We want a gyroscopic rope walker in the construction-kit range: a small battery toy that rolls along a tight string on its own and stays upright because of the gyroscope inside. It's for children from eight up, who should build part of it themselves. We make our own kit parts and have our own tool shop, so whatever the child handles must plug into the kit and be reusable in other builds. The working core can come ready built. Plan on 50,000 a year, with a factory cost under €9 without batteries.

It has to cross a 2 m string, 1.5 to 2 mm thick, in under 40 seconds, and be ready within 30 seconds of switching on. No programming and no tuning. Built up, keep it within 370 mm across the string, 90 mm along it, 200 mm tall and 320 g. It runs at 4.5 V on cells any supermarket sells, and takes about 2 W once it's up to speed. Indoor use only. Children lean on things, so the top of the core gets 50 N straight down. It also needs a place to tie a safety line, and a fall into that line pulls up with 30 N there. The battery compartment has to satisfy IEC 62115.

The kit sizes are fixed: 10 mm square section, 7.8 mm holes on a 10 mm pitch, with a recess 8.4 mm wide and 0.9 mm deep at the mouth of a pegged hole. Kit joints go together and come apart by hand.

## Design

## Two falls that hold each other up

On a string the toy falls sideways. A spinning wheel can only answer that if it is free to turn about another axis, so the gyroscope nods along the string on a crosswise pivot. Spin cannot steady one falling motion alone, but it can couple two. The mass on the pivot must therefore be top-heavy as well: the flywheel ring's centre lies 33 mm above the pivot. Nothing holds the pivot; stops limit it to 15° each way.

A 2 m string in 40 s asks for at least 50 mm/s. The loads are 50 N down on the casing and 30 N up at the safety line.

| Choice | Taken | Alternative | Why it loses |
|---|---|---|---|
| Balance | free nodding gyroscope | tilt sensor, board and second motor | the €9 limit |
| Drive | one motor, both shaft ends used | a motor for the wheels | 27 g more, and leads across the free pivot |
| Footing | two wheels in line, 35 mm apart | one wheel | the carrier would tip with the gyroscope, and the nod would have no level base |
| Cells | three AAA round the motor | three AA | about 88 of the 90 mm along the string and 35 g more, for running time nobody asked for |
| Flywheel | steel ring on a plastic disc | solid steel disc, same diameter | 133 g against 81 g for equal inertia, which uses up the mass allowance |

## Flywheel: enough spin, ready in time

The ring is 62 mm outside, 50 mm inside and 10 mm high: 81 g. Its inertia is 0.081/2 × (0.031² + 0.025²) = 6.4 × 10⁻⁵ kg m². At 7,500 rpm (785 rad/s) that gives 0.050 N m s.

The motor stalls at 8 mN m and runs free at 9,500 rpm (995 rad/s). The run-up time constant is 6.4 × 10⁻⁵ × 995 / 0.008 = 8 s, so 7,500 rpm takes 12 s before drag. I expect 15 to 20 s.

A child who turns the running toy at 5 rad/s puts 0.05 × 5 = 0.25 N m on the rotor. Carried by the motor's end alone, that bends the 2 mm shaft with about 320 MPa. A sintered bush in the lid supports the shaft above the hub and shares the load.

## From 7,500 rpm to a walk

A single-start worm turns 11 teeth, and four spur meshes follow: 11 × 25/10 × 26/10 × 46/13 × 23/46 = 126.5 to 1. The front wheel turns at 59 rpm. With the string at 13.3 mm radius in the fitted tyre's groove, that is 82 mm/s.

I allow 10 mN m at the wheel, a pull of 0.75 N or over a quarter of the weight. At 30% gear efficiency this costs the motor 10 / 126.5 / 0.3 = 0.26 mN m. At 7,500 rpm it gives 8 × (1 − 7,500/9,500) = 1.7 mN m, which leaves 1.4 for air and bearing drag.

The worm's 5° lead angle will not drive backwards, so a child pushing the toy could strip teeth. Four sprung arms on the road gear therefore click round in 24 notches of the drive wheel, at an estimated 15 to 55 mN m in the driving direction.

## A gear train across a free pivot

The 25-tooth first gear turns on the pivot pin itself, so nodding changes no centre distance. It stands up out of the carrier and meshes when the casing's keyed gear boss is plugged into the yoke. That mesh is set 0.05 mm close, because play between the two units can only open it.

The pin is 1.5 mm hardened steel. Under 50 N each side carries 25 N over 3.5 mm, from mid-cheek to mid-bore: 87 N mm, or 260 MPa.

## Casing and wiring

The cells lie in a triangle round the 24.4 mm motor inside a 70 mm drum. Four posts on an 80 mm circle take kit pegs below and hinge plugs above. Opposite posts are eight pitches apart, so all four fit the kit's grid turned by 45°; neighbours lie four pitches along and four across, 10 × √(4² + 4²) = 56.6 mm.

One loop runs through cells, resettable fuse, slide switch and motor, with a capacitor across the terminals. Two links and three leads lie under the deck, and none crosses a joint.

## A pole the child builds

Five 11-hole rods and three short ones make a 330 mm upper and a 270 mm lower beam. Mass high up and far out slows the sideways fall, as a rope walker's pole does. Four struts with a hinge at each end carry it. The hinges turn while the child builds; their axes cross, so the closed frame is rigid.

## Materials and processes

At 50,000 a year moulds pay, and the larger plastic pieces get draft and thin, even walls.

| Pieces | Material | Process and what it asks |
|---|---|---|
| Rods, yoke, base, deck, battery cover | ABS | injection moulding; slides only for holes across the draw |
| Hinge halves | PC | injection moulding; prongs must bend without cracking |
| Lid, side plates | PC | injection moulding; clear, so the works show |
| Pegs, worm, both wheels, first and idler gears | acetal | injection moulding; parallel bores where gears and wheels run |
| Transmission, compound and road gears | PA6 | injection moulding; nylon always meshes with acetal |
| Rotor disc | PA6-GF30 | moulded round ring and hub, held on one axis |
| Flywheel ring; hub | 11SMnPb30 steel; C360 brass | turned; bore and rim in one chucking |
| Tyres | natural rubber | pressed and cured; slides form the groove |
| Contact plates; springs | C260 brass; spring steel | stamped; coiled; both nickel-plated |

Motor, switch, fuse, capacitor, pins, screws, insert, bush and cells are bought. Ring and hub contain lead, so they stay inside the screwed casing.

## Assembly and service

1. Pins, gears and tyred wheels go into the left plate; the right plate closes on one screw.
2. The yoke's saddles sit on the carrier and line up the holes for the greased pivot pin.
3. Contacts, switch and motor go into the base, then the transmission gear, its pin and the worm.
4. The deck, the balanced flywheel and the lid follow, with four screws from below.
5. Cells go in behind a cover with one captive screw.
6. The casing is pegged to the yoke by hand, and the built beam plugs into the casing's posts.

## Check against the brief

| Target | Verdict |
|---|---|
| 370 × 90 × 200 mm | met: 330 × 78 × about 173 mm standing upright, and about 87 mm along the string when the gyroscope leans on its 15° stop. The top hinges, 110 mm above the pivot and 21.5 mm off the middle, then reach 110 × sin 15° + 21.5 × cos 15° + 5 = 54 mm to one side, and an eyelet 33 mm to the other. Stops at 18° would let the hinges out by another 110 × (sin 18° − sin 15°) = 5.5 mm and miss the 90 mm by about 2 mm |
| 320 g | met by estimate: 291 g, to be weighed |
| 2 m in under 40 s | met by estimate: 24 s at 7,500 rpm, 30 s at 6,000; the limit is reached at about 4,600 |
| Stays upright for 2 m | to be tested |
| Ready in 30 s | to be tested: 15 to 20 s expected |
| No programming or tuning | met: one switch, nothing to set |
| 4.5 V, about 2 W | voltage met with three AAA cells; power to be tested: 2 A × (1 − 7,500/9,500) × 4.5 V = 1.9 W, plus no-load losses |
| String 1.5 to 2 mm | met: the groove narrows from 2.8 to 1.4 mm, and a 2 mm string still reaches its floor |
| 50 N on top | to be tested: the lid bends about 0.5 mm |
| 30 N at the line | eyelet met: 11 MPa, where ABS yields at about 40; push-fit joints to be tested |
| IEC 62115 | to be tested: tool needed, screw stays in the cover |
| Kit sizes, reusable pieces | missed in one place: the outer holes of the 3- and 5-hole rods take no peg flush. A recess there would leave (10 − 7.8)/2 − 0.9 = 0.2 mm over the end sockets, so the model has none, and the buyer must first say whether these holes may take plugs only. All else keeps to the kit: posts, yoke arms and hinges are 10 mm wide, as 10.2 or 10.4 mm would stand out past the rods. The posts taper to 9.6 mm at the foot, which leaves (9.6 − 8.4)/2 = 0.6 mm round the recess; these thin walls are to be tested |
| Kit joints by hand | to be tested |
| Under €9 | not costed; parts, assembly and the moulds' share at 50,000 a year have to be added up before release. Served by one motor, no board and few turned parts |

Weak spots still open:
- Pivot friction makes the nod grow. Set down 2° off upright, I estimate 4 m of travel at 7,500 rpm and 2.2 m at 6,000. The nod starts near 3° and grows by even steps, so the 15° stops leave 12/15 of the 5 m and 2.8 m that 18° would give. If the trial run falls short of 2 m, the pivot must turn more freely.
- The pressed lid stops on the shaft's end after 0.5 mm. That spares the disc but loads the motor. Its permitted end thrust must be had from the maker; if the shaft's share of the 50 N is more, the lid needs stiffening.
- The start draws about 1.6 A, above the fuse's 1.3 A trip current, for roughly two seconds. The fuse must be slow enough: its trip curve decides, and a fuse that opens here has to give way to a slower or larger one.
- Pegs and plugs grip by 0.06 to 0.08 mm, so their moulds must hold 0.02 mm, finer than general moulding. If our tool shop cannot, pegs and plugs need springier ends.

design.py (build123d, millimetres) builds the pieces and their assembly, and ends with product, the parts list, where each made piece names the folder of its shop programs. Its other words: bodies: what moves as one, the first standing still; joins: how the copies of a body hold; joints: a tree, each at 0 in the pose drawn; holds_by: the pair that keeps a setting, or hand, or load; stops: copies that meet at the end of a range; couples: gears, screws, belts and cables; rolls: how it runs on the floor; cables: drawn only; order: each copy with the way it comes from, and how far; show: about six seconds of the product at work; along: threaded on before the wire is fixed; yearly: how many are made in a year; spec: the ratings, loads, sizes and flows of such a product; turn: leaves its place by turning; lead: screwed in along its way; drives: what moves each axis; balances: it walks, flies, swims or balances. Part 1 of 2:

FILE: design.py
"""Gyroscopic rope walker: a motorised gyroscope on a two-wheeled unit, with a balancing beam of kit rods."""
from functools import cache
from math import acos, atan2, cos, degrees, hypot, pi, radians, sin, sqrt, tan

from build123d import *


DRAFT = 1
FINE_DRAFT = 0.6  # kit faces and cores
WALL = 1.3
BORE_DRAFT = 0.52
RUN = 0.2  # play of a moulded bore on its pin
GEAR_PLAY = 0.15  # of a gear's bore, which is parallel
END_PLAY = 0.2
GRIP = 0.06  # interference of a kit peg
SLIP = 0.1  # play of a captive part in its seat
KNURL_CREST, KNURL_GRIP = 0.2, 0.08  # over a pin's shank; knurls are drawn plain, at their mean diameter
LEAD_IN = 0.3
SEAM_GAP = 0.1

# Kit system: peg holes on a 10 mm pitch
PITCH = 10
HOLE, HOLE_LEAD = 7.8, 0.25
COUNTERBORE = (8.4, 0.9)
SOCKET_DEPTH = 4.8
ROD_WALL = 1.05
ROD_CORNER = 0.3
POCKET_DEPTH, POCKET_CORNER = 4.3, 0.35
LONG_HOLES, STRUT_HOLES, SHORT_HOLES = 11, 5, 3
PEG_LENGTH, PEG_BORE = 9.2, 5.5
PEG_BAND, PEG_FLAT, PEG_FLAT_LENGTH = (8.2, 1.7), 0.25, 4
CROSS_X = 2 * PITCH
BEAM_PEGS = (0, 2, 3, 5, 6, 13)  # holes from the middle, each way

# Hinge
HINGE_ARM = 6.5  # axis to seat
LUG = 10
FLANGE, FLANGE_CORNER = 1.1, 1.2
PLUG_LENGTH, PLUG_CROWN, PLUG_GRIP, PLUG_BORE, PLUG_CORE = 4.5, 0.14, 0.08, 5.2, 4.4
SNAP_PIN, SNAP_BORE, SNAP_SLIT, SNAP_BARB, SNAP_NECK = 5.5, 3.5, 1, 0.3, 3.9
SNAP_ROOM, SNAP_ROOT = 0.15, 0.25  # between the barb and the eye's shoulder, and the radius at the prongs' root
EYE_LENGTH = SNAP_NECK - SNAP_ROOM
PRONG_GRIP = 0.08  # the prongs' tips are so much wider than the eye
EYE_RECESS = 7.8
FACE_RING, FACE_GROOVE = 7.6, 0.3
MARK, MARK_AT, MARK_DEPTH = 1.6, (3.4, -4.9), 0.1  # ejector marks
HINGE_YAW, PLUG_COCK = 13, 2.1  # degrees: the lower hinges sit slightly askew on their crowned plugs
SEAT_GAP = 0.25

# Gyroscope casing; z = 0 is the face that stands on the yoke
DRUM, DRUM_IN, ROTOR_ROOM = 70, 67.2, 65.8
CASE_HEIGHT, POST_SEAM, DRUM_SEAM = 30, 20, 10
SEAM_FOOT, SEAM_SHOULDER, SEAM_NECK = 12.3, 15.3, 6.3
POST, POST_CIRCLE, POST_BLEND = 10, 80, 1
POST_ANGLE = 45
EAR_POCKET, EAR_POCKET_R, EAR_POCKET_DEPTH = (1.5, 3.4), 34.2, 0.7
BEVEL_TOP, BEVEL = 1.8, 1.2
EYELET_ROOT, EYELET_TIP, EYELET_R, EYELET_Z, EYELET_T = 12, 6, 38.8, 9.6, 3.2
EYELET_HOLE, EYELET_HOLE_R = (2.2, 5), 36.4
LID_T, LID_BEVEL = 2.6, (2.2, 1.3)
BUSH_BOSS, BUSH, BUSH_PLAY, BUSH_SKIN = 7, (4, 2), 0.03, 1  # the rotor's upper bearing
BUSH_RIBS, BUSH_RIB, BUSH_GRIP = 3, 0.4, 0.1  # crush ribs in its seat: their number, diameter and grip across the bush
PANEL_R, PANEL_ANGLE, PANEL_DEPTH, LID_EYE = (9.7, 30.3), 62, 0.5, 11
LID_BOSS, POST_FLOOR, POST_SPIGOT = 4.9, 15.6, 3
CASE_SCREW, PILOT, SCREW_CLEAR, TIP_ROOM = (2.2, 8), 1.9, 2.5, 0.6
COVER_SCREW, INSERT, INSERT_BOSS = (2, 5), (3, 4), 6
SCREW_WAIST, SCREW_LIP = (1.4, 1.8), 1.65  # the screw stays in the cover, to IEC 62115
TOE_ANGLE, TOE_W, TOE_T, TOE_REACH, TOE_SLOT_R = 32, 3.6, 1.2, 0.9, 29.8  # the cover's toe, opposite its screw
COVER_TILT, COVER_SHIFT = 7, 0.66  # frees the toe from its ledge
COVER, COVER_T, COVER_PLAY = 65.5, 1.3, 0.4
ARC_R, ARC_ANGLE, ARC_DEPTH = (14.5, 21), 60, 0.3
DIMPLE, DIMPLE_X, DIMPLE_R = 2, 5.5, 24  # round the switch's slot
FLOOR = COVER_T + WALL
COLLAR = 22
BOSS, BOSS_DEPTH, BOSS_CORNER = (15, 18), 7.5, 2.6
BOSS_IN, BOSS_IN_CORNER, BRACKET_X, BRACKET_T = (12.3, 16), 1.2, 3.4, 1.2
KEY = (1.2, 2)  # on one side of the boss, so that the wheel unit goes on one way only
CRADLE_T, CRADLE_WALL, CRADLE_DROP = 0.75, 0.9, 0.6  # holds the transmission gear in line for its pin
WELL_ANGLE, WELL_R, WELL, WELL_DEPTH = 210, 28.8, (5.2, 7), 2
THIN = 1.05  # bay roofs, deck and small boxes

# Cells: three IEC R03 (AAA) in a triangle
CELL_D, CELL_LENGTH, CELL_BODY, CELL_NUB = 10.3, 44.3, 43.1, 3.7
BAY_ANGLES, CORNER_ANGLES = (90, 210, 330), (30, 150, 270)
BAY_R, BAY_W, BAY_LENGTH = 18.6, 10.7, 44.8
CELL_Z = 6.6
PLUS_AT, MINUS_AT = 23, -24  # faces of the contacts, along a bay
CONTACT_W, CONTACT_T, CONTACT_Z, CONTACT_TAB, CONTACT_EYE = 7, 0.3, (3.2, 10), (2.4, 2.5), 1
CONTACT_ROOM = 5.6
SPRING_D, SPRING_WIRE, SPRING_FREE, SPRING_COILS = 4, 0.35, 5.5, 3
SPRING_FITTED = PLUS_AT - CELL_LENGTH - MINUS_AT
RELIEF, RELIEF_Z = 2.4, 8.9  # where two bays meet
DOWEL, DOWEL_LENGTH, COVER_DOWEL_R, DECK_DOWEL_R, DOWEL_BOSS = 2.2, 3.5, 31, 17.5, 4.4
DECK_Z = CELL_Z + BAY_W / 2 + THIN
DECK_D = 66.7
WIRE, WIRE_WAY = 0.9, 3

# Motor, switch and rotor
MOTOR_D, MOTOR_LENGTH, MOTOR_CAP, MOTOR_BOSS, MOTOR_BOSS_H = 24.4, 18.4, 2.5, 6, 1.2  # size 310
MOTOR_SCREW, MOTOR_SCREW_X, MOTOR_THREAD_DEPTH = (2, 3), 8.5, 3
SHAFT, KNURL = 2, 0.04  # the knurls' mean diameter, over the shaft's
MOTOR_BLOCK, MOTOR_TAB_R, MOTOR_TAB_Y, MOTOR_TAB_H = (14.9, 7), 14, 2.3, 7.4
MOTOR_TOP = FLOOR + MOTOR_LENGTH
MOTOR_HOLES = (-MOTOR_SCREW_X, MOTOR_SCREW_X)
SWITCH, SWITCH_R, SWITCH_TRAVEL, SWITCH_LEVER, SWITCH_PIN = (11.6, 4, 5), 27.8, 2.5, (2.5, 2, 4), (0.6, 0.4, 3.2)
FUSE_D, FUSE_T, FUSE_X, LEAD = 7, 3, 12, 0.5
CAPACITOR_D, CAPACITOR_T, CAPACITOR_R, CAPACITOR_Z = 5.4, 2, 18.2, 7.6
RING_D, RING_BORE, RING_H, RING_Z = 62, 50, 10, 16.3
RING_STEP, RING_LIP = (59.6, 0.8), 0.8  # the disc shrinks onto the knurled step, and laps the bore's chamfer
ROTOR_TOP, ROTOR_WALL, ROTOR_WEB = RING_Z + RING_H, 1.2, 1.6
ROTOR_HUB, ROTOR_HUB_Z, HUB_GROOVE, HUB_COLLAR = (7, 3.3), 22.5, (5.8, 0.9), (10.4, 23.1)
DISH_R, ROTOR_RIBS, RIB = (12.5, 20), 6, 1
BUSH_TOP = CASE_HEIGHT - PANEL_DEPTH - BUSH_SKIN
SHAFT_TOP = BUSH_TOP - 0.5  # a lid that is pressed hard stops on the shaft's end, short of the disc

# Gears: (module, teeth, profile shift)
PRESSURE_ANGLE, BACKLASH = 20, 0.06  # each tooth is thinned by so much
SHIFT = 0.2
WORM_WHEEL, TRANSMISSION = (0.4, 11, 0.15), (0.5, 10, SHIFT)
FIRST_WHEEL, FIRST_PINION = (0.5, 25, -SHIFT), (0.5, 10, SHIFT)
COMPOUND_WHEEL, COMPOUND_PINION = (0.5, 26, -SHIFT), (0.5, 13, SHIFT)
IDLER, ROAD_GEAR = (0.5, 46, -SHIFT), (0.5, 23, SHIFT)
MESH_CLOSE = 0.05  # the two units' gears are set so much closer, as their play and the pegs can only part them
WORM_PITCH_D, WORM_LENGTH, WORM_BORE = 4.6, 6.5, 1.95
WORM_LEAD = pi * WORM_WHEEL[0]
WORM_D = WORM_PITCH_D + 2 * WORM_WHEEL[0]
WORM_ROOT = WORM_PITCH_D - 2.5 * WORM_WHEEL[0]
WORM_GAP = WORM_LEAD / 2 + BACKLASH - (WORM_PITCH_D - WORM_ROOT) * tan(radians(PRESSURE_ANGLE))  # the groove's floor
FIRST_LAYER, MIDDLE_LAYER, LAST_LAYER = (-5.2, -3.3), (-2.6, -0.4), (3.6, 5.8)  # across the carrier
PIN, SMALL_PIN, HUB, SMALL_HUB, HUB_END = 2, 1.5, 4.3, 3.3, 6  # the wheels' pins and hubs, and the gears'
AXLE_LENGTH, GEAR_PIN_LENGTH, PIN_BOSS = 20, 18, 4.6  # axles and gear pins are captive in blind seats
PIVOT_LENGTH, PIVOT_HEAD, TRANSMISSION_PIN_LENGTH = 26.5, (2.6, 0.5), 13.5
CUP, CUP_DEPTH = (3.9, 5.9), 0.6  # holds the first gear in line for the pivot pin

# Slip clutch: four sprung arms of the road gear click round in the drive wheel, greased, at 15 to 55 mN m when driving
CLUTCH_ARMS, CLUTCH_R, CLUTCH_T, CLUTCH_GRIP = 4, 6.45, 0.8, 0.04
CLUTCH_ROOT, CLUTCH_ARC, CLUTCH_TIP = 18, 46, 14  # degrees: the spoke, the arm up to its nose, and past it
CLUTCH_RAMP = 33  # degrees: the driving flank is shallow, as its thrust along the arm holds the nose in its notch
NOTCHES, NOTCH_R, NOTCH_DEPTH = 24, 7.45, 0.4

# Wheel unit
WHEEL_D, TYRE_W, RIM_D, TYRE_EDGE = 29, 5.6, 22.8, 0.6
TYRE_STRETCH = 0.6  # drawn as moulded: on its rim it is 29.5 across and clears the idler's hub by 0.8
GROOVE_W, GROOVE_DEPTH = 2.8, 1.5
RIM_W, RIDGE, WHEEL_RING, WHEEL_RIBS, WEB = 5, 0.5, 17.6, 4, 1.2
WHEELBASE, PIVOT_RISE, PIVOT_DROP = 35, 33.5, 11.5
FLANK, CARRIER_R, CARRIER_HALF, LEG_HALF, LEG_R = 35, 8, 8, 12.2, 4.2
FLANK_WALL = 1.1
MOUTH = 7  # the flanks end so far under the pivot
STEP_R, ARCH_APEX, ARCH_R, ARCH_SLOPE = 19.3, -25.2, 3.8, 38
WHEEL_SLOT, WHEEL_ROOM = 7, 1.2
PAD_HALF = 10.6
PLATE_SCREW, PLATE_SCREW_Y, PLATE_BOSS, PLATE_RECESS, PLATE_PILOT, PLATE_SEAT = (1.7, 8), -38, 5.6, 3.6, 1.45, 2
SWING = 15  # degrees each way
YOKE_BOX, YOKE_CORNER, ARM, ARM_BLEND, TROUGH = 29, 3.4, 10, 2.5, 6.2
SOCKET_PLAY = 0.3
CHEEK_IN, CHEEK_OUT, CHEEK_R, CHEEK_TAPER, CHEEK_CORNER, CHEEK_EDGE = 10.8, 14.2, 17.3, 12.5, 6, 2
SKIRT_DROP, NOTCH_CORNER = 16.8, 1.5  # the skirt meets the carrier's flanks below their open end
SLOT_W, SLOT_FLOOR, SLOT_WINDOW, SLOT_END, SLOT_BRIDGE = 6, 13, 4, 22, 2.8
SADDLE_T, SADDLE_PLAY = 1.3, 0.35  # sets the yoke in line for the pivot pin, and takes a blow for it

# Places that follow from the sizes
AXLE_Z = WHEEL_D / 2
PIVOT_Z = AXLE_Z + PIVOT_RISE
YOKE_TOP = PIVOT_Z + PIVOT_DROP
APEX = -PIVOT_RISE + WHEELBASE / 2 / tan(radians(FLANK))  # where the legs' middle lines meet
TONGUE_R = CARRIER_R + APEX * sin(radians(FLANK))
SKIRT_IN = ((SKIRT_DROP - PIVOT_DROP) * sin(radians(FLANK + SWING)) + TONGUE_R) / cos(radians(FLANK + SWING))
UP = (Align.CENTER, Align.CENTER, Align.MIN)


def centres(a, b):
    return a[0] * (a[1] + b[1]) / 2


def polar(r, angle):
    return r * cos(radians(angle)), r * sin(radians(angle))


def bearing(a, b):
    return degrees(atan2(b[1] - a[1], b[0] - a[0]))


def lean(height, angle=FINE_DRAFT):
    return height * tan(radians(angle))


# Gear centres as (along the rope, up) from the pivot
WORM_OFFSET = WORM_PITCH_D / 2 + WORM_WHEEL[0] * (WORM_WHEEL[1] / 2 + WORM_WHEEL[2])
TRANSMISSION_AT = (WORM_OFFSET, sqrt((centres(TRANSMISSION, FIRST_WHEEL) - MESH_CLOSE) ** 2 - WORM_OFFSET**2))
COMPOUND_AT = (0, -centres(FIRST_PINION, COMPOUND_WHEEL))
FRONT_AT, REAR_AT = (-WHEELBASE / 2, -PIVOT_RISE), (WHEELBASE / 2, -PIVOT_RISE)
SPAN = hypot(FRONT_AT[0], FRONT_AT[1] - COMPOUND_AT[1])
UPPER, LOWER = centres(COMPOUND_PINION, IDLER), centres(IDLER, ROAD_GEAR)
IDLER_WAY = polar(UPPER, bearing(COMPOUND_AT, FRONT_AT) + degrees(acos((UPPER**2 + SPAN**2 - LOWER**2) / (2 * UPPER * SPAN))))
IDLER_AT = (IDLER_WAY[0], COMPOUND_AT[1] + IDLER_WAY[1])
TRANSMISSION_Z = TRANSMISSION_AT[1] - PIVOT_DROP
TRANSMISSION_STEP = FIRST_LAYER[1] + 3 * END_PLAY + SLIP  # its worm wheel begins past the end play of both gears and the carrier
WORM_Z = TRANSMISSION_Z - 2 * WORM_LEAD  # its lower end


def core(d, z0, z1, angle=FINE_DRAFT):
    """A round boss or core pin, d across at z0, that narrows by the draft toward z1."""
    with BuildPart() as pin:
        with Locations(Plane((0, 0, z0), x_dir=(1, 0, 0), z_dir=(0, 0, z1 - z0))):
            Cone(d / 2, d / 2 - lean(abs(z1 - z0), angle), abs(z1 - z0), align=UP)
    return pin.part


def turned(*points):
    """A solid of revolution about Z through (radius, z) points."""
    with BuildPart() as body:
        with BuildSketch(Plane.XZ):
            Polygon(*points, align=None)
        revolve(axis=Axis.Z)
    return body.part


def seat(d, z0, z1, lead=LEAD_IN):
    """A parallel bore from its mouth at z0 to z1, with a lead-in."""
    way = 1 if z1 > z0 else -1
    return turned((0, z0), (d / 2 + lead, z0), (d / 2, z0 + way * lead), (d / 2, z1), (0, z1))


def pilot(d, z0, z1):
    """A drafted hole with a lead-in, d across at its middle."""
    way, slope = 1 if z1 > z0 else -1, lean(abs(z1 - z0) / 2, BORE_DRAFT)
    return turned((0, z0), (d / 2 + slope + LEAD_IN, z0), (d / 2 + slope, z0 + way * LEAD_IN), (d / 2 - slope, z1), (0, z1))


def through(d, z0, z1, lead=LEAD_IN):
    """A parallel bore with a lead-in at both ends."""
    return turned((0, z0), (d / 2 + lead, z0), (d / 2, z0 + lead), (d / 2, z1 - lead), (d / 2 + lead, z1), (0, z1))


def socket_r(depth):
    """A kit socket narrows by its draft, and has its nominal size where the middle of a plug lies."""
    return HOLE / 2 - lean(depth - PLUG_LENGTH / 2, BORE_DRAFT)


def kit_socket(z0, z1, stepped=True):
    """A kit socket from its mouth at z0 to z1; a stepped one has a counterbore for the peg's band."""
    way, step = 1 if z1 > z0 else -1, COUNTERBORE[1] * stepped
    mouth = [(COUNTERBORE[0] / 2, z0), (COUNTERBORE[0] / 2 - lean(step, 3), z0 + way * step)] if stepped else [(socket_r(0) + HOLE_LEAD, z0)]
    return turned((0, z0), *mouth, (socket_r(step + HOLE_LEAD), z0 + way * (step + HOLE_LEAD)), (socket_r(abs(z1 - z0)), z1), (0, z1))


def running_bore(pin, z0, z1):
    """The bore of a gear or wheel, with a lead-in at z0."""
    return seat(pin + GEAR_PLAY, z0, z1, RUN)


def drafted(sketch, z0, z1, angle=FINE_DRAFT):
    """A sketch, laid at z0 and drawn to z1, narrowing by the draft."""
    way = (0, 0, 1 if z1 > z0 else -1)
    with BuildPart() as body:
        for face in sketch.faces():
            with BuildPart() as prism:
                extrude(face.moved(Pos(0, 0, z0)), abs(z1 - z0), dir=way)
                if angle:
                    draft([f for f in prism.faces() if abs(f.normal_at().Z) < 0.5], Plane((0, 0, z0), z_dir=way), angle)
    return body.part


def pad(size, corner, at=(0, 0)):
    with BuildSketch() as outline:
        with Locations(at):
            RectangleRounded(*size, corner)
    return outline.sketch


def sector(radii, angle):
    with BuildSketch() as outline:
        Circle(radii[1])
        Circle(radii[0], mode=Mode.SUBTRACT)
        Polygon((0, 0), polar(2 * radii[1], -angle / 2), polar(2 * radii[1], angle / 2), align=None, mode=Mode.INTERSECT)
        fillet(outline.vertices(), POCKET_CORNER)
    return outline.sketch


# ---------------------------------------------------------------- Kit pieces
@cache
def web_pockets():
    """The two three-cornered pockets between neighbouring holes."""
    with BuildSketch() as outline:
        Rectangle(PITCH * 0.7, PITCH - 2 * ROD_WALL)
        with GridLocations(PITCH, 0, 2, 1):
            Circle(PITCH / 2 + 0.01, mode=Mode.SUBTRACT)
        fillet(outline.vertices(), POCKET_CORNER)
    return outline.sketch


def rod(holes, end_holes):
    length, half = holes * PITCH, PITCH / 2
    with BuildPart() as body:
        add(drafted(pad((length, PITCH), ROD_CORNER), -half, half, BORE_DRAFT))
        for k, place in enumerate(GridLocations(PITCH, 0, holes, 1).locations):
            stepped = not end_holes or 0 < k < holes - 1
            with Locations(place):
                add([kit_socket(half, 0, stepped), kit_socket(-half, 0, stepped)], mode=Mode.SUBTRACT)
        with GridLocations(PITCH, 0, holes - 1, 1):
            for way in (1, -1):
                add(drafted(web_pockets(), way * half, way * (half - POCKET_DEPTH)), mode=Mode.SUBTRACT)
        if end_holes:
            with Locations(*[Plane((way * length / 2, 0, 0), x_dir=(0, 1, 0), z_dir=(-way, 0, 0)) for way in (1, -1)]):
                add(kit_socket(0, SOCKET_DEPTH, stepped=False), mode=Mode.SUBTRACT)
    return body.part


def make_long_rod():
    return rod(LONG_HOLES, False)


def make_strut_rod():
    return rod(STRUT_HOLES, True)


def make_short_rod():
    return rod(SHORT_HOLES, True)


def make_peg():
    end = PEG_LENGTH / 2
    band, root = PEG_BAND[1] / 2, PEG_BAND[1] / 2 + HOLE_LEAD
    r, tip = socket_r(root) + GRIP / 2, socket_r(end - LEAD_IN) + GRIP / 2
    side = [(PEG_BAND[0] / 2, band), (r, root), (tip, end - LEAD_IN), (tip - LEAD_IN, end)]
    with BuildPart() as peg:
        add(turned((0, -end), *[(x, -z) for x, z in side[::-1]], *side, (0, end)))
        add(core(PEG_BORE, end, -end), mode=Mode.SUBTRACT)
        with GridLocations(2 * (r - PEG_FLAT + 1), 0, 2, 1):  # flats for the kit's lever
            Box(2, HOLE, PEG_FLAT_LENGTH, mode=Mode.SUBTRACT)
    return peg.part


def plug_core():
    return turned((0, 0), (PLUG_BORE / 2, 0), (PLUG_BORE / 2 - lean(PLUG_CORE), PLUG_CORE), (0, PLUG_CORE))


PLUG_TIP = Plane((0, -HINGE_ARM - PLUG_LENGTH, 0), x_dir=(1, 0, 0), z_dir=(0, 1, 0))


@cache
def hinge_half():
    """Lug, flange and plug. The hinge's axis is Z, the lug lies above z = 0, the plug points to -Y."""
    r, crown = LUG / 2, (HOLE + PLUG_GRIP) / 2
    with BuildSketch() as lug:
        Circle(r)
        Rectangle(LUG, HINGE_ARM, align=(Align.CENTER, Align.MAX))
    with BuildSketch() as flange:
        with Locations((0, -HINGE_ARM)):
            Rectangle(LUG, FLANGE, align=(Align.CENTER, Align.MIN))
    with BuildPart() as half:
        add(drafted(lug.sketch, 0, r))
        fillet(half.faces().sort_by(Axis.Z)[-1].edges(), LEAD_IN)
        add(drafted(flange.sketch, 0, -r))
        fillet(half.faces().sort_by(Axis.Z)[0].edges().filter_by(Axis.Y), FLANGE_CORNER)
        with BuildSketch():
            with BuildLine():
                root, tip = -HINGE_ARM + LEAD_IN, -HINGE_ARM - PLUG_LENGTH
                arc = ThreePointArc((crown - PLUG_CROWN, -HINGE_ARM + SEAM_GAP), (crown, tip + PLUG_LENGTH / 2), (crown - PLUG_CROWN, tip + LEAD_IN))
                Polyline(arc @ 1, (crown - PLUG_CROWN - LEAD_IN, tip), (0, tip), (0, root), (crown - PLUG_CROWN, root), arc @ 0)
            make_face()
        revolve(axis=Axis.Y)
        with Locations(PLUG_TIP):
            add(plug_core(), mode=Mode.SUBTRACT)
        with Locations((0, MARK_AT[1], r)):
            with GridLocations(2 * MARK_AT[0], 0, 2, 1):
                Cylinder(MARK / 2, 2 * MARK_DEPTH, mode=Mode.SUBTRACT)
    return half.part


def hinge_neck():
    """It fills the eye at its root and widens toward the barb, so that the prongs press on the eye as springs."""
    with BuildPart() as neck:
        with BuildSketch(Plane.XZ):
            with BuildLine():
                root = RadiusArc((SNAP_PIN / 2, -SNAP_ROOT), (SNAP_PIN / 2 + SNAP_ROOT, 0), SNAP_ROOT)
                Polyline(root @ 1, (0, 0), (0, -SNAP_NECK), ((SNAP_PIN + PRONG_GRIP) / 2, -SNAP_NECK), root @ 0)
            make_face()
        revolve(axis=Axis.Z)
    return neck.part


def make_hinge_pin_half():
    r, face = SNAP_PIN / 2, LUG / 2
    tip = LEAD_IN - face
    with BuildPart() as half:
        add(hinge_half())
        add(hinge_neck())
        add(turned((0, -SNAP_NECK), (r + SNAP_BARB, -SNAP_NECK), (r + SNAP_BARB, -SNAP_NECK - LEAD_IN), (r - SEAM_GAP, tip), (0, tip)))
        add(core(SNAP_BORE, tip, face - WALL), mode=Mode.SUBTRACT)
        for angle in (45, -45):  # four prongs
            add(drafted(pad((2 * SNAP_PIN, SNAP_SLIT + 2 * lean(face)), LEAD_IN), tip, 0), rotation=(0, 0, angle), mode=Mode.SUBTRACT)
        ring = FACE_RING / 2
        add(turned((ring, face), (ring - FACE_GROOVE, face - FACE_GROOVE), (ring - 2 * FACE_GROOVE, face)), mode=Mode.SUBTRACT)
    return half.part


def make_hinge_eye_half():
    with BuildPart() as half:
        add(hinge_half())
        add(seat(SNAP_PIN, 0, LUG / 2), mode=Mode.SUBTRACT)
        add(core(EYE_RECESS, LUG / 2, EYE_LENGTH), mode=Mode.SUBTRACT)
    return half.part


# ---------------------------------------------------------------- Gyroscope casing
def at_posts(r=POST_CIRCLE / 2):
    return PolarLocations(r, 4, POST_ANGLE)


def at_angles(angles, r=0):
    return Locations(*[Rot(0, 0, a) * Pos(r, 0, 0) for a in angles])


def bay_frame(angle):
    """X along the cell toward its plus, Y outward; the origin lies under the cell's middle."""
    return Rot(0, 0, angle - 90) * Pos(0, BAY_R, 0)


def ears(width):
    with BuildSketch() as outline:
        for angle in (POST_ANGLE, -POST_ANGLE):
            SlotCenterToCenter(POST_CIRCLE, width, rotation=angle)
    return outline.sketch


def case_plan(grow=0):
    with BuildSketch() as outline:
        Circle(DRUM / 2 + grow)
        add(ears(POST + 2 * grow))
        fillet([v for v in outline.vertices() if abs(hypot(v.X, v.Y) - DRUM / 2 - grow) < 0.01], POST_BLEND)
    return outline.sketch


def below_seam(gap=0):
    """All under the seam between base and lid, which steps up at each post."""
    side = [(DRUM, -PITCH), (DRUM, DRUM_SEAM), (SEAM_FOOT + gap, DRUM_SEAM), (SEAM_NECK + gap, SEAM_SHOULDER), (SEAM_NECK + gap - lean(POST_SEAM - SEAM_SHOULDER, 3), POST_SEAM)]
    with BuildPart() as room:
        for angle in (POST_ANGLE, -POST_ANGLE):
            with BuildSketch(Plane.XZ.rotated((0, 0, angle))):
                Polygon(*side, *[(-x, z) for x, z in side[::-1]], align=None)
            extrude(amount=DRUM, both=True)
    return room.part


def bush_seat():
    """The bore clears the bush; round ribs grip it, and crush by what the moulding is off size."""
    mouth = BUSH_TOP - BUSH[1]
    with BuildPart() as room:
        with BuildSketch(Plane.XY.offset(mouth)):
            Circle((BUSH[0] + SLIP) / 2)
            with PolarLocations((BUSH[0] - BUSH_GRIP + BUSH_RIB) / 2, BUSH_RIBS):
                Circle(BUSH_RIB / 2, mode=Mode.SUBTRACT)
        extrude(amount=BUSH[1])
        add(core(BUSH[0] + 2 * LEAD_IN, mouth, mouth + 2 * LEAD_IN, 45))
    return room.part


def make_lid():
    r, top = DRUM / 2, CASE_HEIGHT
    ledge, ceiling, spigot = DECK_Z + THIN, top - LID_T, POST_SEAM - POST_SPIGOT
    with BuildPart() as lid:
        add(drafted(case_plan(lean(POST_SEAM - DRUM_SEAM)), DRUM_SEAM, top))
        with BuildPart(mode=Mode.SUBTRACT):  # bevelled rim between the posts
            add(turned((r - LID_BEVEL[0], top), (r + LID_BEVEL[0], top), (r + LID_BEVEL[0], top - 2 * LID_BEVEL[1])))
            add(drafted(ears(POST - 2 * lean(top - POST_SEAM) - SEAM_GAP), top - PITCH / 2, top + 1, 0), mode=Mode.SUBTRACT)
        add(below_seam(SEAM_GAP), mode=Mode.SUBTRACT)
        room = ROTOR_ROOM / 2
        add(turned((0, DRUM_SEAM), (DRUM_IN / 2 + lean(ledge - DRUM_SEAM), DRUM_SEAM), (DRUM_IN / 2, ledge), (room, ledge),
                   (room - lean(ceiling - ledge), ceiling - LEAD_IN), (room - 2 * LEAD_IN, ceiling), (0, ceiling)), mode=Mode.SUBTRACT)
        with PolarLocations(0, 4):
            add(drafted(sector(PANEL_R, PANEL_ANGLE), top, top - PANEL_DEPTH, 10), mode=Mode.SUBTRACT)
        add(core(LID_EYE, top, top - PANEL_DEPTH, 10), mode=Mode.SUBTRACT)
        add(core(BUSH_BOSS, ceiling, BUSH_TOP - BUSH[1], 3))
        add(bush_seat(), mode=Mode.SUBTRACT)
        with at_posts(EAR_POCKET_R):
            add(drafted(pad(EAR_POCKET, LEAD_IN), top, top - EAR_POCKET_DEPTH, 3), mode=Mode.SUBTRACT)
        floor = top - SOCKET_DEPTH - THIN
        with at_posts():
            add(kit_socket(top, top - SOCKET_DEPTH), mode=Mode.SUBTRACT)
            add(core(HOLE, POST_SEAM, floor), mode=Mode.SUBTRACT)
            add(core(LID_BOSS, floor, spigot))  # screw boss and spigot
            add(pilot(PILOT, spigot, POST_FLOOR + CASE_SCREW[1] + TIP_ROOM), mode=Mode.SUBTRACT)
    return lid.part


def bay():
    """The room of one cell, open below."""
    r, slope = BAY_W / 2, lean(CELL_Z)
    with BuildPart() as room:
        with BuildSketch(Plane.YZ):
            with BuildLine():
                ThreePointArc((-r, CELL_Z), (0, CELL_Z + r), (r, CELL_Z))
                Polyline((r, CELL_Z), (r + slope, 0), (-r - slope, 0), (-r, CELL_Z))
            make_face()
        extrude(amount=BAY_LENGTH, both=True)
        add(drafted(pad((BAY_LENGTH + 2 * slope, 2 * BAY_W), 1), 0, DECK_Z), mode=Mode.INTERSECT)
    return room.part


def contact_rooms():
    """At both ends of a bay: a shaft for the nub or the spring, and two grooves for the contact plate, which the deck keeps down."""
    with BuildPart() as rooms:
        for face, way in ((PLUS_AT, 1), (MINUS_AT, -1)):
            back, front = face + way * (CONTACT_T + lean(DRUM_SEAM) + SEAM_GAP), way * (BAY_LENGTH / 2 - 1)
            add(drafted(pad((abs(back - front), CONTACT_ROOM + 2 * lean(DRUM_SEAM)), SEAM_GAP * 2, ((back + front) / 2, 0)), DRUM_SEAM, 0))
            with BuildSketch(mode=Mode.PRIVATE) as groove:
                with Locations((face + way * CONTACT_T / 2, 0)):
                    Rectangle(CONTACT_T + SLIP, CONTACT_W + SLIP)
            add(drafted(groove.sketch, CONTACT_Z[0], DRUM_SEAM, -BORE_DRAFT))
    return rooms.part


def switch_slot():
    return pad((SWITCH_LEVER[0] + SWITCH_TRAVEL + 1, SWITCH_LEVER[1] + 1), LEAD_IN, (0, SWITCH_R))


def well(grow):
    """The pocket for the cover's screw."""
    return pad((WELL[0] + 2 * grow, WELL[1] + 2 * grow), LEAD_IN * 2 + grow, (WELL_R, 0))


def toe_room(reach):
    """The plan of the room for the cover's toe, out to the radius reach."""
    return pad((reach - TOE_SLOT_R, TOE_W + 2 * RUN), LEAD_IN, ((reach + TOE_SLOT_R) / 2, 0))


def toe_slot():
    return drafted(toe_room((COVER + COVER_PLAY) / 2), FLOOR, 0, -BORE_DRAFT)


def boss_plan(grow=0):
    """The gear boss with its key; grown, the yoke's socket."""
    with BuildSketch() as outline:
        add(pad((BOSS[0] + 2 * grow, BOSS[1] + 2 * grow), BOSS_CORNER + grow))
        add(pad((2 * (KEY[0] + grow), KEY[1] + 2 * grow), POCKET_CORNER * 2 + grow, (BOSS[0] / 2, 0)))
    return outline.sketch


def gear_room():
    """The inside of the gear boss, open below: beside the bracket, and under the two cradles of the transmission gear."""
    notch, wall = SMALL_HUB + 2 * RUN, -BOSS_IN[0] / 2
    edge = WORM_OFFSET - notch / 2 - CRADLE_WALL
    with BuildSketch() as inside:
        add(pad(BOSS_IN, BOSS_IN_CORNER))
        with Locations((BRACKET_X + BRACKET_T / 2, 0)):
            Rectangle(BRACKET_T, BOSS[1], mode=Mode.SUBTRACT)
    with BuildPart() as cradles:
        for x in (wall, BRACKET_X):
            add(drafted(pad((2 * CRADLE_T, BOSS[1] / 2), SEAM_GAP, (x, edge + BOSS[1] / 4)), TRANSMISSION_Z - CRADLE_DROP, FLOOR, -FINE_DRAFT))
        with BuildSketch(Plane.YZ):
            with Locations((WORM_OFFSET, TRANSMISSION_Z)):
                Circle(notch / 2)
                flare = notch / 2 + lean(PITCH / 4, 15)
                Polygon((-notch / 2, 0), (-flare, -PITCH / 4), (flare, -PITCH / 4), (notch / 2, 0), align=None)
        extrude(amount=BOSS[0], both=True, mode=Mode.SUBTRACT)
    with BuildPart() as room:
        add(drafted(inside.sketch, -BOSS_DEPTH, COVER_T))
        add(cradles.part, mode=Mode.SUBTRACT)
    return room.part


def transmission_hole():
    """Through the boss's left wall and the bracket; the pin stops on the right wall."""
    with BuildPart() as hole:
        with Locations(Plane.YZ.location * Pos(WORM_OFFSET, TRANSMISSION_Z)):
            add(seat(SMALL_PIN + SLIP / 2, -BOSS[0] / 2, BRACKET_X + BRACKET_T + RUN))
    return hole.part


def make_base():
    r, fill = DRUM / 2, DRUM_SEAM
    foot = r - lean(POST_SEAM - BEVEL_TOP)
    bays = [bay_frame(a) for a in BAY_ANGLES]
    with BuildSketch() as segments:  # the three rooms outside the cells
        Circle(DRUM_IN / 2 - SEAM_GAP * 2)
        RegularPolygon(BAY_R + BAY_W / 2 + THIN, 3, major_radius=False, rotation=CORNER_ANGLES[0], mode=Mode.SUBTRACT)
        fillet(segments.vertices(), 0.8)
    with BuildSketch() as corners:  # the three rooms round the motor
        RegularPolygon(BAY_R - BAY_W / 2 - WALL, 3, major_radius=False, rotation=CORNER_ANGLES[0])
        Circle(MOTOR_D / 2 + WALL, mode=Mode.SUBTRACT)
        fillet(corners.vertices(), 0.8)
    with BuildSketch() as eyelet:
        Polygon((r - 1, -EYELET_ROOT / 2), (EYELET_R, -EYELET_TIP / 2), (EYELET_R, EYELET_TIP / 2), (r - 1, EYELET_ROOT / 2), align=None)
        fillet(eyelet.vertices().group_by(Axis.X)[-1], 2.5)
    with BuildPart() as base:
        # Drum, posts and eyelets
        add(drafted(case_plan(), POST_SEAM, BEVEL_TOP))
        add(core(2 * foot - SEAM_GAP, BEVEL_TOP, BEVEL_TOP - BEVEL, 45))
        add(drafted(ears(POST - 2 * lean(POST_SEAM - BEVEL_TOP)), BEVEL_TOP, 0))
        add(below_seam(), mode=Mode.INTERSECT)
        add(core(DRUM_IN, POST_SEAM, fill), mode=Mode.SUBTRACT)
        add(core(COVER + COVER_PLAY, 0, COVER_T), mode=Mode.SUBTRACT)
        with PolarLocations(0, 4):
            add(drafted(eyelet.sketch, EYELET_Z, EYELET_Z - EYELET_T, DRAFT))
            add(drafted(pad(EYELET_HOLE, 1, (EYELET_HOLE_R, 0)), EYELET_Z - EYELET_T, EYELET_Z, DRAFT), mode=Mode.SUBTRACT)
        with at_posts(EAR_POCKET_R + LEAD_IN):
            add(drafted(pad(EAR_POCKET, LEAD_IN), 0, 2 * EAR_POCKET_DEPTH, 3), mode=Mode.SUBTRACT)
        with at_posts():
            add(kit_socket(0, SOCKET_DEPTH), mode=Mode.SUBTRACT)
            add(core(HOLE - RUN, SOCKET_DEPTH, POST_FLOOR), mode=Mode.SUBTRACT)
            add(seat(LID_BOSS + RUN / 2, POST_SEAM, POST_SEAM - POST_SPIGOT), mode=Mode.SUBTRACT)
            Cylinder(SCREW_CLEAR / 2, POST_SEAM, align=UP, mode=Mode.SUBTRACT)
        # Rooms under the deck
        add(drafted(segments.sketch, fill, FLOOR), mode=Mode.SUBTRACT)
        add(drafted(corners.sketch, fill, FLOOR), mode=Mode.SUBTRACT)
        with Locations(*[b * Pos(0, 0, CELL_Z) for b in bays]):
            Cylinder(BAY_W / 2 + THIN, BAY_LENGTH - 3 * THIN, arc_size=180, rotation=(90, 90, 0), align=(Align.NONE, Align.NONE, Align.CENTER))
        pocket = (MOTOR_D + SLIP) / 2
        add(turned((0, FLOOR), (pocket, FLOOR), (pocket + lean(fill - FLOOR), fill - LEAD_IN), (pocket + LEAD_IN, fill), (0, fill)), mode=Mode.SUBTRACT)
        with at_angles(CORNER_ANGLES[:1]):
            add(drafted(pad((PITCH / 2, MOTOR_BLOCK[1] + 2 * lean(fill - FLOOR) + RUN / 2), LEAD_IN, (MOTOR_D / 2, 0)), fill, FLOOR), mode=Mode.SUBTRACT)
        with at_angles(CORNER_ANGLES[1:], DECK_DOWEL_R):
            add(core(DOWEL_BOSS, FLOOR, DECK_Z))
            add(pilot(DOWEL, DECK_Z, DECK_Z - DOWEL_LENGTH - TIP_ROOM), mode=Mode.SUBTRACT)
        # Switch pocket, and the boss of the cover's screw
        add(drafted(pad((SWITCH[0] + 2 * WALL, SWITCH[1] + 2 * WALL + 1), 1, (0, SWITCH_R - 0.5)), FLOOR, FLOOR + SWITCH[2] - 1))
        with BuildSketch(mode=Mode.PRIVATE) as switch_seat:
            with Locations((0, SWITCH_R)):
                Rectangle(SWITCH[0] + SLIP, SWITCH[1] + SLIP)
        add(drafted(switch_seat.sketch, FLOOR, FLOOR + SWITCH[2], -BORE_DRAFT), mode=Mode.SUBTRACT)
        add(drafted(switch_slot(), COVER_T, FLOOR), mode=Mode.SUBTRACT)
        with at_angles([WELL_ANGLE]):
            add(drafted(well(2 * THIN + RUN), FLOOR, WELL_DEPTH + THIN + WALL))
            add(drafted(well(THIN + RUN), COVER_T, WELL_DEPTH + THIN), mode=Mode.SUBTRACT)
        with at_angles([WELL_ANGLE], WELL_R):
            add(core(INSERT_BOSS, WELL_DEPTH + THIN, fill))
            add(pilot(INSERT[0] - KNURL_GRIP, WELL_DEPTH + THIN, fill), mode=Mode.SUBTRACT)
        # Cell bays
        with Locations(*bays):
            add(bay(), mode=Mode.SUBTRACT)
            add(contact_rooms(), mode=Mode.SUBTRACT)
        with at_angles(CORNER_ANGLES, 2 * BAY_R - BAY_W):
            add(core(RELIEF, 0, RELIEF_Z), mode=Mode.SUBTRACT)
        with at_angles(CORNER_ANGLES[1:], COVER_DOWEL_R):
            add(pilot(DOWEL, COVER_T, RELIEF_Z), mode=Mode.SUBTRACT)
        with at_angles([TOE_ANGLE]):  # ledge for the cover's toe
            add(toe_slot(), mode=Mode.SUBTRACT)
            add(drafted(toe_room(COVER / 2 + TOE_REACH + SLIP), FLOOR, POST_SEAM, -BORE_DRAFT), mode=Mode.SUBTRACT)
        with Locations(bays[0]):  # way for the motor lead
            add(drafted(pad((WIRE_WAY, 2 * BAY_W), 1), DECK_Z, DECK_Z - 2 * WIRE, 3), mode=Mode.SUBTRACT)
        # Gear boss, with the bracket of the transmission gear
        add(core(COLLAR, COVER_T, 0))
        add(drafted(boss_plan(), 0, -BOSS_DEPTH))
        chamfer(base.faces().sort_by(Axis.Z)[0].edges(), LEAD_IN)
        add(gear_room(), mode=Mode.SUBTRACT)
        add(core(MOTOR_BOSS + 1, FLOOR, COVER_T), mode=Mode.SUBTRACT)
        add(transmission_hole(), mode=Mode.SUBTRACT)
    return base.part


def make_deck():
    """It floats on its dowels until the lid clamps it, so that the lid's bush sets the motor in line."""
    r, top = (MOTOR_D + RUN) / 2, DECK_Z + THIN
    with BuildPart() as deck:
        add(core(DECK_D, DECK_Z, top))
        add(core(2 * (r + WALL), top, MOTOR_TOP + THIN))
        fillet(deck.faces().sort_by(Axis.Z)[-1].edges(), WALL)
        add(turned((0, DECK_Z), (r + 2 * LEAD_IN, DECK_Z), (r + lean(MOTOR_TOP - DECK_Z), DECK_Z + 2 * LEAD_IN), (r, MOTOR_TOP), (0, MOTOR_TOP)), mode=Mode.SUBTRACT)
        add(seat(MOTOR_BOSS + RUN / 2, MOTOR_TOP, MOTOR_TOP + THIN), mode=Mode.SUBTRACT)
        with at_angles(CORNER_ANGLES[1:], DECK_DOWEL_R):
            add(dowel(DOWEL - RUN - SLIP, DECK_Z, DECK_Z - DOWEL_LENGTH))
        with at_angles(CORNER_ANGLES[:1]):
            with Locations(*[(x, 0, MOTOR_TOP) for x in MOTOR_HOLES]):
                Cylinder((MOTOR_SCREW[0] + RUN) / 2, THIN, align=UP, mode=Mode.SUBTRACT)
        with Locations((LEAD_IN * 4 - SWITCH[0] / 2, SWITCH_R)):  # backs the switch
            add(core(DOWEL, DECK_Z, FLOOR + SWITCH[2]))
    return deck.part


def dowel(d, z0, z1):
    way = 1 if z1 > z0 else -1
    return turned((0, z0), (d / 2, z0), (d / 2, z1 - way * LEAD_IN), (d / 2 - LEAD_IN, z1), (0, z1))


def cover_toe():
    """Short and rigid: it is tucked under its ledge with the cover ajar, and has room to roll out at any angle."""
    r, under = COVER / 2, FLOOR + SLIP
    tip, top = COVER / 2 + TOE_REACH, under + THIN
    with BuildPart() as toe:
        with BuildSketch(Plane.XZ):
            Polygon((r - TOE_T, COVER_T), (r, COVER_T), (r, under), (tip, under), (tip, top - LEAD_IN), (tip - LEAD_IN, top),
                    (r - TOE_T / 2, top), (r - TOE_T, top - TOE_T / 2), align=None)
        extrude(amount=TOE_W / 2, both=True)
    return toe.part


def make_battery_cover():
    with BuildPart() as cover:
        add(core(COVER, COVER_T, 0))
        chamfer(cover.faces().sort_by(Axis.Z)[0].edges(), LEAD_IN)
        add(core(COLLAR + COVER_PLAY, COVER_T, 0), mode=Mode.SUBTRACT)
        with PolarLocations(0, 4, ARC_ANGLE / 2):
            add(drafted(sector(ARC_R, ARC_ANGLE), 0, ARC_DEPTH, 10), mode=Mode.SUBTRACT)
        add(drafted(switch_slot(), 0, COVER_T), mode=Mode.SUBTRACT)
        with Locations((-DIMPLE_X, SWITCH_R), (DIMPLE_X, SWITCH_R), (0, DIMPLE_R)):
            add(core(DIMPLE, 0, ARC_DEPTH, 10), mode=Mode.SUBTRACT)
        with at_angles([WELL_ANGLE]):
            add(drafted(well(THIN), COVER_T, WELL_DEPTH + THIN))
            add(drafted(well(0), 0, WELL_DEPTH), mode=Mode.SUBTRACT)
        with at_angles([WELL_ANGLE], WELL_R):
            add(seat(SCREW_LIP, WELL_DEPTH, WELL_DEPTH + THIN, RUN), mode=Mode.SUBTRACT)
        with at_angles(CORNER_ANGLES[1:], COVER_DOWEL_R):
            add(dowel(DOWEL - RUN - SLIP, COVER_T, COVER_T + DOWEL_LENGTH))
        with at_angles([TOE_ANGLE]):
            add(cover_toe())
    return cover.part


# ---------------------------------------------------------------- Rotor
def make_flywheel_ring():
    r, bore, step, rise = RING_D / 2, RING_BORE / 2, RING_STEP[0] / 2, RING_STEP[1]
    return turned((bore, LEAD_IN), (bore + LEAD_IN, 0), (step, 0), (step, rise), (r, rise), (r, RING_H - LEAD_IN), (r - LEAD_IN, RING_H),
                  (bore + RING_LIP, RING_H), (bore, RING_H - RING_LIP))


def make_rotor_hub():  # knurled outside
    (d, length), (groove, width) = ROTOR_HUB, HUB_GROOVE
    with BuildPart() as hub:
        Cylinder(d / 2, length, align=UP)
        add(turned((groove / 2, (length - width) / 2), (d, (length - width) / 2), (d, (length + width) / 2), (groove / 2, (length + width) / 2)), mode=Mode.SUBTRACT)
        add(seat(SHAFT, 0, length, RUN), mode=Mode.SUBTRACT)
    return hub.part


def rotor_inserts():
    return [Pos(0, 0, RING_Z) * make_flywheel_ring(), Pos(0, 0, ROTOR_HUB_Z) * make_rotor_hub()]


def make_rotor_disc():
    """Moulded round the ring and the hub, which the mould holds on one axis."""
    r, under, web = RING_D / 2, RING_Z - ROTOR_WALL, ROTOR_TOP - ROTOR_WEB
    rim_in, collar, hub_top = RING_BORE / 2 - ROTOR_WALL, HUB_COLLAR[0] / 2, ROTOR_HUB_Z + ROTOR_HUB[1]
    inner, eye = HUB_GROOVE[0] / 2 - LEAD_IN, BUSH_BOSS / 2 + 1
    with BuildPart() as disc:
        add(turned((inner, HUB_COLLAR[1]), (collar, HUB_COLLAR[1]), (collar + ROTOR_WEB / 2, web), (DISH_R[0] - ROTOR_WALL / 4, web), (DISH_R[1] - ROTOR_WALL / 2, under),
                   (r - ROTOR_WALL / 2, under), (r, under + ROTOR_WALL / 2), (r, RING_Z + RING_STEP[1]), (r - ROTOR_WALL, ROTOR_TOP - ROTOR_WALL),
                   (RING_BORE / 2 + RING_LIP, ROTOR_TOP), (rim_in, ROTOR_TOP), (rim_in - lean(RING_H), RING_Z), (DISH_R[1], RING_Z), (DISH_R[0], ROTOR_TOP),
                   (eye + ROTOR_TOP - hub_top, ROTOR_TOP), (eye, hub_top), (inner, hub_top)))
        with BuildPart() as rib:
            add(drafted(pad((RING_BORE / 2, RIB + 2 * lean(RING_H)), LEAD_IN, (DISH_R[1], 0)), RING_Z, ROTOR_TOP))
            add(turned((DISH_R[0] - LEAD_IN, ROTOR_TOP - LEAD_IN), (rim_in + LEAD_IN, ROTOR_TOP - RING_H / 3), (rim_in + LEAD_IN, RING_Z), (DISH_R[1] - LEAD_IN, RING_Z)), mode=Mode.INTERSECT)
        with PolarLocations(0, ROTOR_RIBS):
            add(rib.part)
        add(rotor_inserts(), mode=Mode.SUBTRACT)
    return disc.part


def make_worm():  # one start, right hand
    tip, root = WORM_D / 2 + SEAM_GAP, WORM_ROOT / 2
    mouth = WORM_GAP / 2 + (tip - root) * tan(radians(PRESSURE_ANGLE))
    with BuildPart() as turn:
        with BuildSketch(Plane.XZ):
            Polygon((root, -WORM_GAP / 2), (tip, -mouth), (tip, mouth), (root, WORM_GAP / 2), align=None)
        sweep(path=Edge.make_helix(WORM_LEAD, WORM_LEAD, root), is_frenet=True)
    with BuildPart() as worm:
        Cylinder(WORM_D / 2, WORM_LENGTH, rotation=(0, 0, 180), align=UP)
        for k in range(-1, round(WORM_LENGTH / WORM_LEAD) + 1):
            with Locations((0, 0, k * WORM_LEAD)):
                add(turn.part, mode=Mode.SUBTRACT)
        add(seat(WORM_BORE, WORM_LENGTH, 0, RUN), mode=Mode.SUBTRACT)
    return worm.part


# ---------------------------------------------------------------- Gears and wheels
def teeth(gear):
    """An involute spur gear with a tooth on +X."""
    module, count, shift = gear
    pitch, angle = module * count / 2, radians(PRESSURE_ANGLE)
    base, tip, root = pitch * cos(angle), pitch + module * (1 + shift), pitch - module * (1.25 - shift)
    start = max(base, root)

    def half(r):
        at = acos(min(base / r, 1))
        return degrees((module * (pi / 2 + 2 * shift * tan(angle)) - BACKLASH) / (2 * pitch) + tan(angle) - angle - tan(at) + at)

    with BuildSketch() as tooth:
        with BuildLine():
            for way in (-1, 1):
                flank = ThreePointArc(*[polar(r, way * half(r)) for r in (start, start + (tip - start) * 0.4, tip)])
                Line(flank @ 0, polar(root - module, way * half(start)))
            Line(polar(tip, -half(tip)), polar(tip, half(tip)))
            Line(polar(root - module, -half(start)), polar(root - module, half(start)))
        make_face()
    with BuildSketch() as outline:
        Circle(root)
        with PolarLocations(0, count):
            add(tooth.sketch)
    return outline.sketch


def toothed(gear, z0, z1):
    with BuildPart() as body:
        with BuildSketch(Plane.XY.offset(z0)):
            add(teeth(gear))
        extrude(amount=z1 - z0)
    return body.part


def root_d(gear):
    return gear[0] * (gear[1] - 2.5 + 2 * gear[2])


def hollow(outer, inner, z0, z1):
    """A ring-shaped recess from a face at z0 down to a web at z1."""
    slope = lean(abs(z1 - z0), DRAFT)
    return turned((inner / 2, z0), (outer / 2, z0), (outer / 2 - slope, z1), (inner / 2 + slope, z1))


def make_transmission_gear():
    low, high, step = END_PLAY - BOSS_IN[0] / 2, BRACKET_X - END_PLAY, TRANSMISSION_STEP
    with BuildPart() as gear:
        add(toothed(TRANSMISSION, FIRST_LAYER[0] + END_PLAY, step))
        add(toothed(WORM_WHEEL, step, WORM_PITCH_D / 2))
        add(core(SMALL_HUB, step, low))
        add(core(SMALL_HUB, step, high))
        add(seat(SMALL_PIN + GEAR_PLAY, low, high, 2 * RUN), mode=Mode.SUBTRACT)  # its lead-in clears the pin's knurl
    return gear.part


def make_first_gear():
    """Its bore is parallel under the teeth, and drafted in the long hub; the pivot pin's point leads it in."""
    bore = SMALL_PIN + GEAR_PLAY
    with BuildPart() as gear:
        add(toothed(FIRST_WHEEL, *FIRST_LAYER))
        add(toothed(FIRST_PINION, FIRST_LAYER[1], MIDDLE_LAYER[1]))
        add(core(SMALL_HUB, FIRST_LAYER[0], -HUB_END))
        add(core(SMALL_HUB + RUN / 2, MIDDLE_LAYER[1], HUB_END))
        add(running_bore(SMALL_PIN, HUB_END, -HUB_END), mode=Mode.SUBTRACT)
        add(core(bore + 2 * lean(HUB_END), HUB_END, 0), mode=Mode.SUBTRACT)
    return gear.part


def make_compound_gear():
    with BuildPart() as gear:
        add(toothed(COMPOUND_WHEEL, *MIDDLE_LAYER))
        add(toothed(COMPOUND_PINION, MIDDLE_LAYER[1], HUB_END))
        add(core(SMALL_HUB, MIDDLE_LAYER[0], -HUB_END))
        add(running_bore(SMALL_PIN, -HUB_END, HUB_END), mode=Mode.SUBTRACT)
    return gear.part

def make_idler_gear():
    low, high = LAST_LAYER
    recess = (high - low - WEB) / 2
    with BuildPart() as gear:
        add(toothed(IDLER, low, high))
        add(hollow(root_d(IDLER) - 2 * WALL, HUB, low, low + recess), mode=Mode.SUBTRACT)
        add(hollow(root_d(IDLER) - 2 * WALL, HUB, high, high - recess), mode=Mode.SUBTRACT)
        add(core(SMALL_HUB + RUN / 2, low, -HUB_END, BORE_DRAFT))
        add(core(SMALL_HUB, high, HUB_END))
        add(running_bore(SMALL_PIN, -HUB_END, HUB_END), mode=Mode.SUBTRACT)
    return gear.part


def detent(tip):
    """The right-angled outline of a clutch notch or nose, pointing along +X to the radius tip; the flank on +Y drives."""
    back, slope = NOTCH_DEPTH + CLUTCH_T / 2, tan(radians(CLUTCH_RAMP))
    with BuildSketch() as outline:
        Polygon((tip, 0), (tip - back, back / slope), (tip - back, -back * slope), align=None)
        fillet(outline.vertices().sort_by(Axis.X)[-1], RUN)
    return outline.sketch


def make_road_gear():
    """It caps the drive wheel's hub; its clutch arms lie outside the teeth, so that two mould halves form them."""
    low, step, outer = WEB / 2, RIM_W / 2, CLUTCH_R + CLUTCH_T
    with BuildSketch() as arm:
        with Locations(Rot(0, 0, (CLUTCH_TIP - CLUTCH_ARC - CLUTCH_ROOT) / 2)):
            add(sector((CLUTCH_R, outer), CLUTCH_ARC + CLUTCH_ROOT + CLUTCH_TIP))
        with Locations(Rot(0, 0, -CLUTCH_ARC - CLUTCH_ROOT / 2)):
            add(sector((HUB, outer), CLUTCH_ROOT))
        add(detent(NOTCH_R + NOTCH_DEPTH + CLUTCH_GRIP))
    with BuildPart() as gear:
        add(toothed(ROAD_GEAR, step, LAST_LAYER[1]))
        add(core(root_d(ROAD_GEAR) - RUN, step, low))
        with BuildSketch(Plane.XY.offset(low + END_PLAY)):
            with PolarLocations(0, CLUTCH_ARMS):
                add(arm.sketch)
        extrude(amount=step - low - END_PLAY)
        add(hollow(root_d(ROAD_GEAR) - 2 * RIB, HUB + 2 * RIB, LAST_LAYER[1], step), mode=Mode.SUBTRACT)
        add(core(PIN_BOSS, LAST_LAYER[1], HUB_END))
        add(pilot(HUB + SLIP, low, HUB_END - WEB), mode=Mode.SUBTRACT)
        add(running_bore(PIN, HUB_END - WEB, HUB_END), mode=Mode.SUBTRACT)
    return gear.part


def wheel(driven):
    r, edge = RIM_D / 2, RIM_W / 2
    side = [(r + RIDGE, RIDGE / 2), (r, RIDGE * 1.5), (r, edge - LEAD_IN), (r - LEAD_IN, edge)]
    with BuildPart() as body:
        add(turned((0, -edge), *[(x, -z) for x, z in side[::-1]], *side, (0, edge)))
        for way in (1, -1):
            add(hollow(RIM_D - 2 * WEB, WHEEL_RING, way * edge, way * WEB / 2), mode=Mode.SUBTRACT)
            if driven and way > 0:  # the clutch's notches
                with BuildSketch(Plane.XY.offset(WEB / 2)):
                    Circle(NOTCH_R)
                    with PolarLocations(0, NOTCHES):
                        add(detent(NOTCH_R + NOTCH_DEPTH))
                extrude(amount=edge, mode=Mode.SUBTRACT)
                add(turned((0, edge), (NOTCH_R + LEAD_IN, edge), (NOTCH_R - LEAD_IN, edge - 2 * LEAD_IN), (0, edge - 2 * LEAD_IN)), mode=Mode.SUBTRACT)
                add(core(HUB, WEB / 2, HUB_END - WEB - SLIP))
            else:
                add(core(WHEEL_RING - 2 * RIB, way * edge, way * WEB / 2, DRAFT), mode=Mode.SUBTRACT)
                add(core(HUB, way * WEB / 2, way * HUB_END))
            with PolarLocations((RIM_D - WEB + WHEEL_RING - RIB) / 4, WHEEL_RIBS):
                add(drafted(pad(((RIM_D - WHEEL_RING) / 2, RIB), RUN), way * WEB / 2, way * (edge - RUN), DRAFT))
        add(running_bore(PIN, -HUB_END, HUB_END), mode=Mode.SUBTRACT)
    return body.part


def make_drive_wheel():
    return wheel(True)


def make_idle_wheel():
    return wheel(False)


def make_tyre():
    r, bore, edge = WHEEL_D / 2, (RIM_D - TYRE_STRETCH) / 2, TYRE_W / 2
    side = [(r - GROOVE_DEPTH, GROOVE_W / 4), (r, GROOVE_W / 2), (r, edge), (bore, edge), (bore, RIDGE * 1.5), (bore + RIDGE + GRIP, RIDGE / 2)]
    with BuildPart() as tyre:
        with BuildSketch(Plane.XZ) as section:
            Polygon(*side, *[(x, -z) for x, z in side[::-1]], align=None)
            fillet([v for v in section.vertices() if v.X > r - GROOVE_DEPTH - SEAM_GAP], TYRE_EDGE)
        revolve(axis=Axis.Z)
    return tyre.part


# ---------------------------------------------------------------- Carrier and yoke
def triangle(r, top=None):
    """The carrier's side view, r outside the axles; its top corner has the radius top."""
    with BuildSketch() as outline:
        apex, bottom = APEX + r / sin(radians(FLANK)), -PIVOT_RISE - r
        half = (apex - bottom) * tan(radians(FLANK))
        Polygon((-half, bottom), (half, bottom), (0, apex), align=None)
        fillet(outline.vertices().group_by(Axis.Y)[-1], top or r)
        fillet(outline.vertices().group_by(Axis.Y)[0], r)
    return outline.sketch


def arch(grow):
    """The hollow between the two legs, at its floor."""
    with BuildSketch() as outline:
        apex, bottom = ARCH_APEX + grow / sin(radians(FLANK)), -PIVOT_RISE - 2 * CARRIER_R
        half = (apex - bottom) * tan(radians(FLANK))
        Polygon((-half, bottom), (half, bottom), (0, apex), align=None)
        fillet(outline.vertices().group_by(Axis.Y)[-1], ARCH_R + grow)
    return outline.sketch


def legs(inset):
    """The swelling along the two legs, less a wall of inset."""
    z0, z1 = CARRIER_HALF - inset, LEG_HALF - inset
    r = CARRIER_R - lean(CARRIER_HALF, DRAFT)
    with BuildPart() as body:
        add(drafted(triangle(r - inset * 0.85), z0, z1, degrees(atan2(r - LEG_R, z1 - z0))))
        add(core(2 * (STEP_R + inset + lean(z1 - z0, 15)), z1, z0, 15), mode=Mode.SUBTRACT)
        add(drafted(arch(lean(z1 - z0, ARCH_SLOPE) + inset / 2), z1, z0, ARCH_SLOPE), mode=Mode.SUBTRACT)
    return body.part


def mouth():
    """The open top, where the first gear stands out."""
    return drafted(pad((3 * MOUTH, 2 * MOUTH), 1), 0, CARRIER_HALF - WALL, DRAFT)


def wheel_room():
    with BuildPart() as room:
        add(core(WHEEL_D + 2 * WHEEL_ROOM, 0, WHEEL_SLOT / 2, 3))
        fillet(room.faces().sort_by(Axis.Z)[-1].edges(), WHEEL_SLOT / 4)
    return room.part


@cache
def side_plate():
    """Half of the carrier: X along the rope, Y up from the pivot, Z outward from the seam."""
    inner, hub = CARRIER_HALF - WALL, HUB_END + END_PLAY
    with BuildPart() as plate:
        add(drafted(triangle(CARRIER_R, TONGUE_R), 0, CARRIER_HALF, DRAFT))
        add(legs(0))
        add(drafted(triangle(CARRIER_R - FLANK_WALL, 1), 0, inner, DRAFT), mode=Mode.SUBTRACT)
        add(legs(WALL), mode=Mode.SUBTRACT)
        add(mouth(), mode=Mode.SUBTRACT)
        with Locations(FRONT_AT, REAR_AT):
            add(wheel_room(), mode=Mode.SUBTRACT)
        # Pad that spaces the plate from the cheek, and the bosses of the pins
        add(drafted(pad((PIN_BOSS, PIN_BOSS - COMPOUND_AT[1]), PIN_BOSS / 2 - 0.01, (0, COMPOUND_AT[1] / 2)), CARRIER_HALF, PAD_HALF, DRAFT))
        add(core(CUP[1], inner, hub - CUP_DEPTH))
        add(seat(CUP[0], hub - CUP_DEPTH, hub, RUN), mode=Mode.SUBTRACT)
        add(through(SMALL_PIN + RUN, hub, PAD_HALF), mode=Mode.SUBTRACT)
        with Locations(COMPOUND_AT):
            add(core(PIN_BOSS, inner, hub))
        with Locations(FRONT_AT, REAR_AT, IDLER_AT):
            add(core(PIN_BOSS, LEG_HALF - WALL / 2, hub))
        with Locations(FRONT_AT, REAR_AT):
            add(seat(PIN + SLIP, hub, AXLE_LENGTH / 2 + RUN), mode=Mode.SUBTRACT)
        with Locations(COMPOUND_AT, IDLER_AT):
            add(seat(SMALL_PIN + SLIP, hub, GEAR_PIN_LENGTH / 2 + RUN), mode=Mode.SUBTRACT)
        with Locations((0, PLATE_SCREW_Y)):
            add(core(PLATE_BOSS, inner, 0))
    return plate.part


def make_right_plate():
    with BuildPart() as plate:
        add(side_plate())
        with Locations((0, PLATE_SCREW_Y)):
            add(core(PLATE_RECESS, CARRIER_HALF, PLATE_SEAT), mode=Mode.SUBTRACT)
            add(seat(PLATE_SCREW[0] + RUN, 0, PLATE_SEAT), mode=Mode.SUBTRACT)
    return plate.part
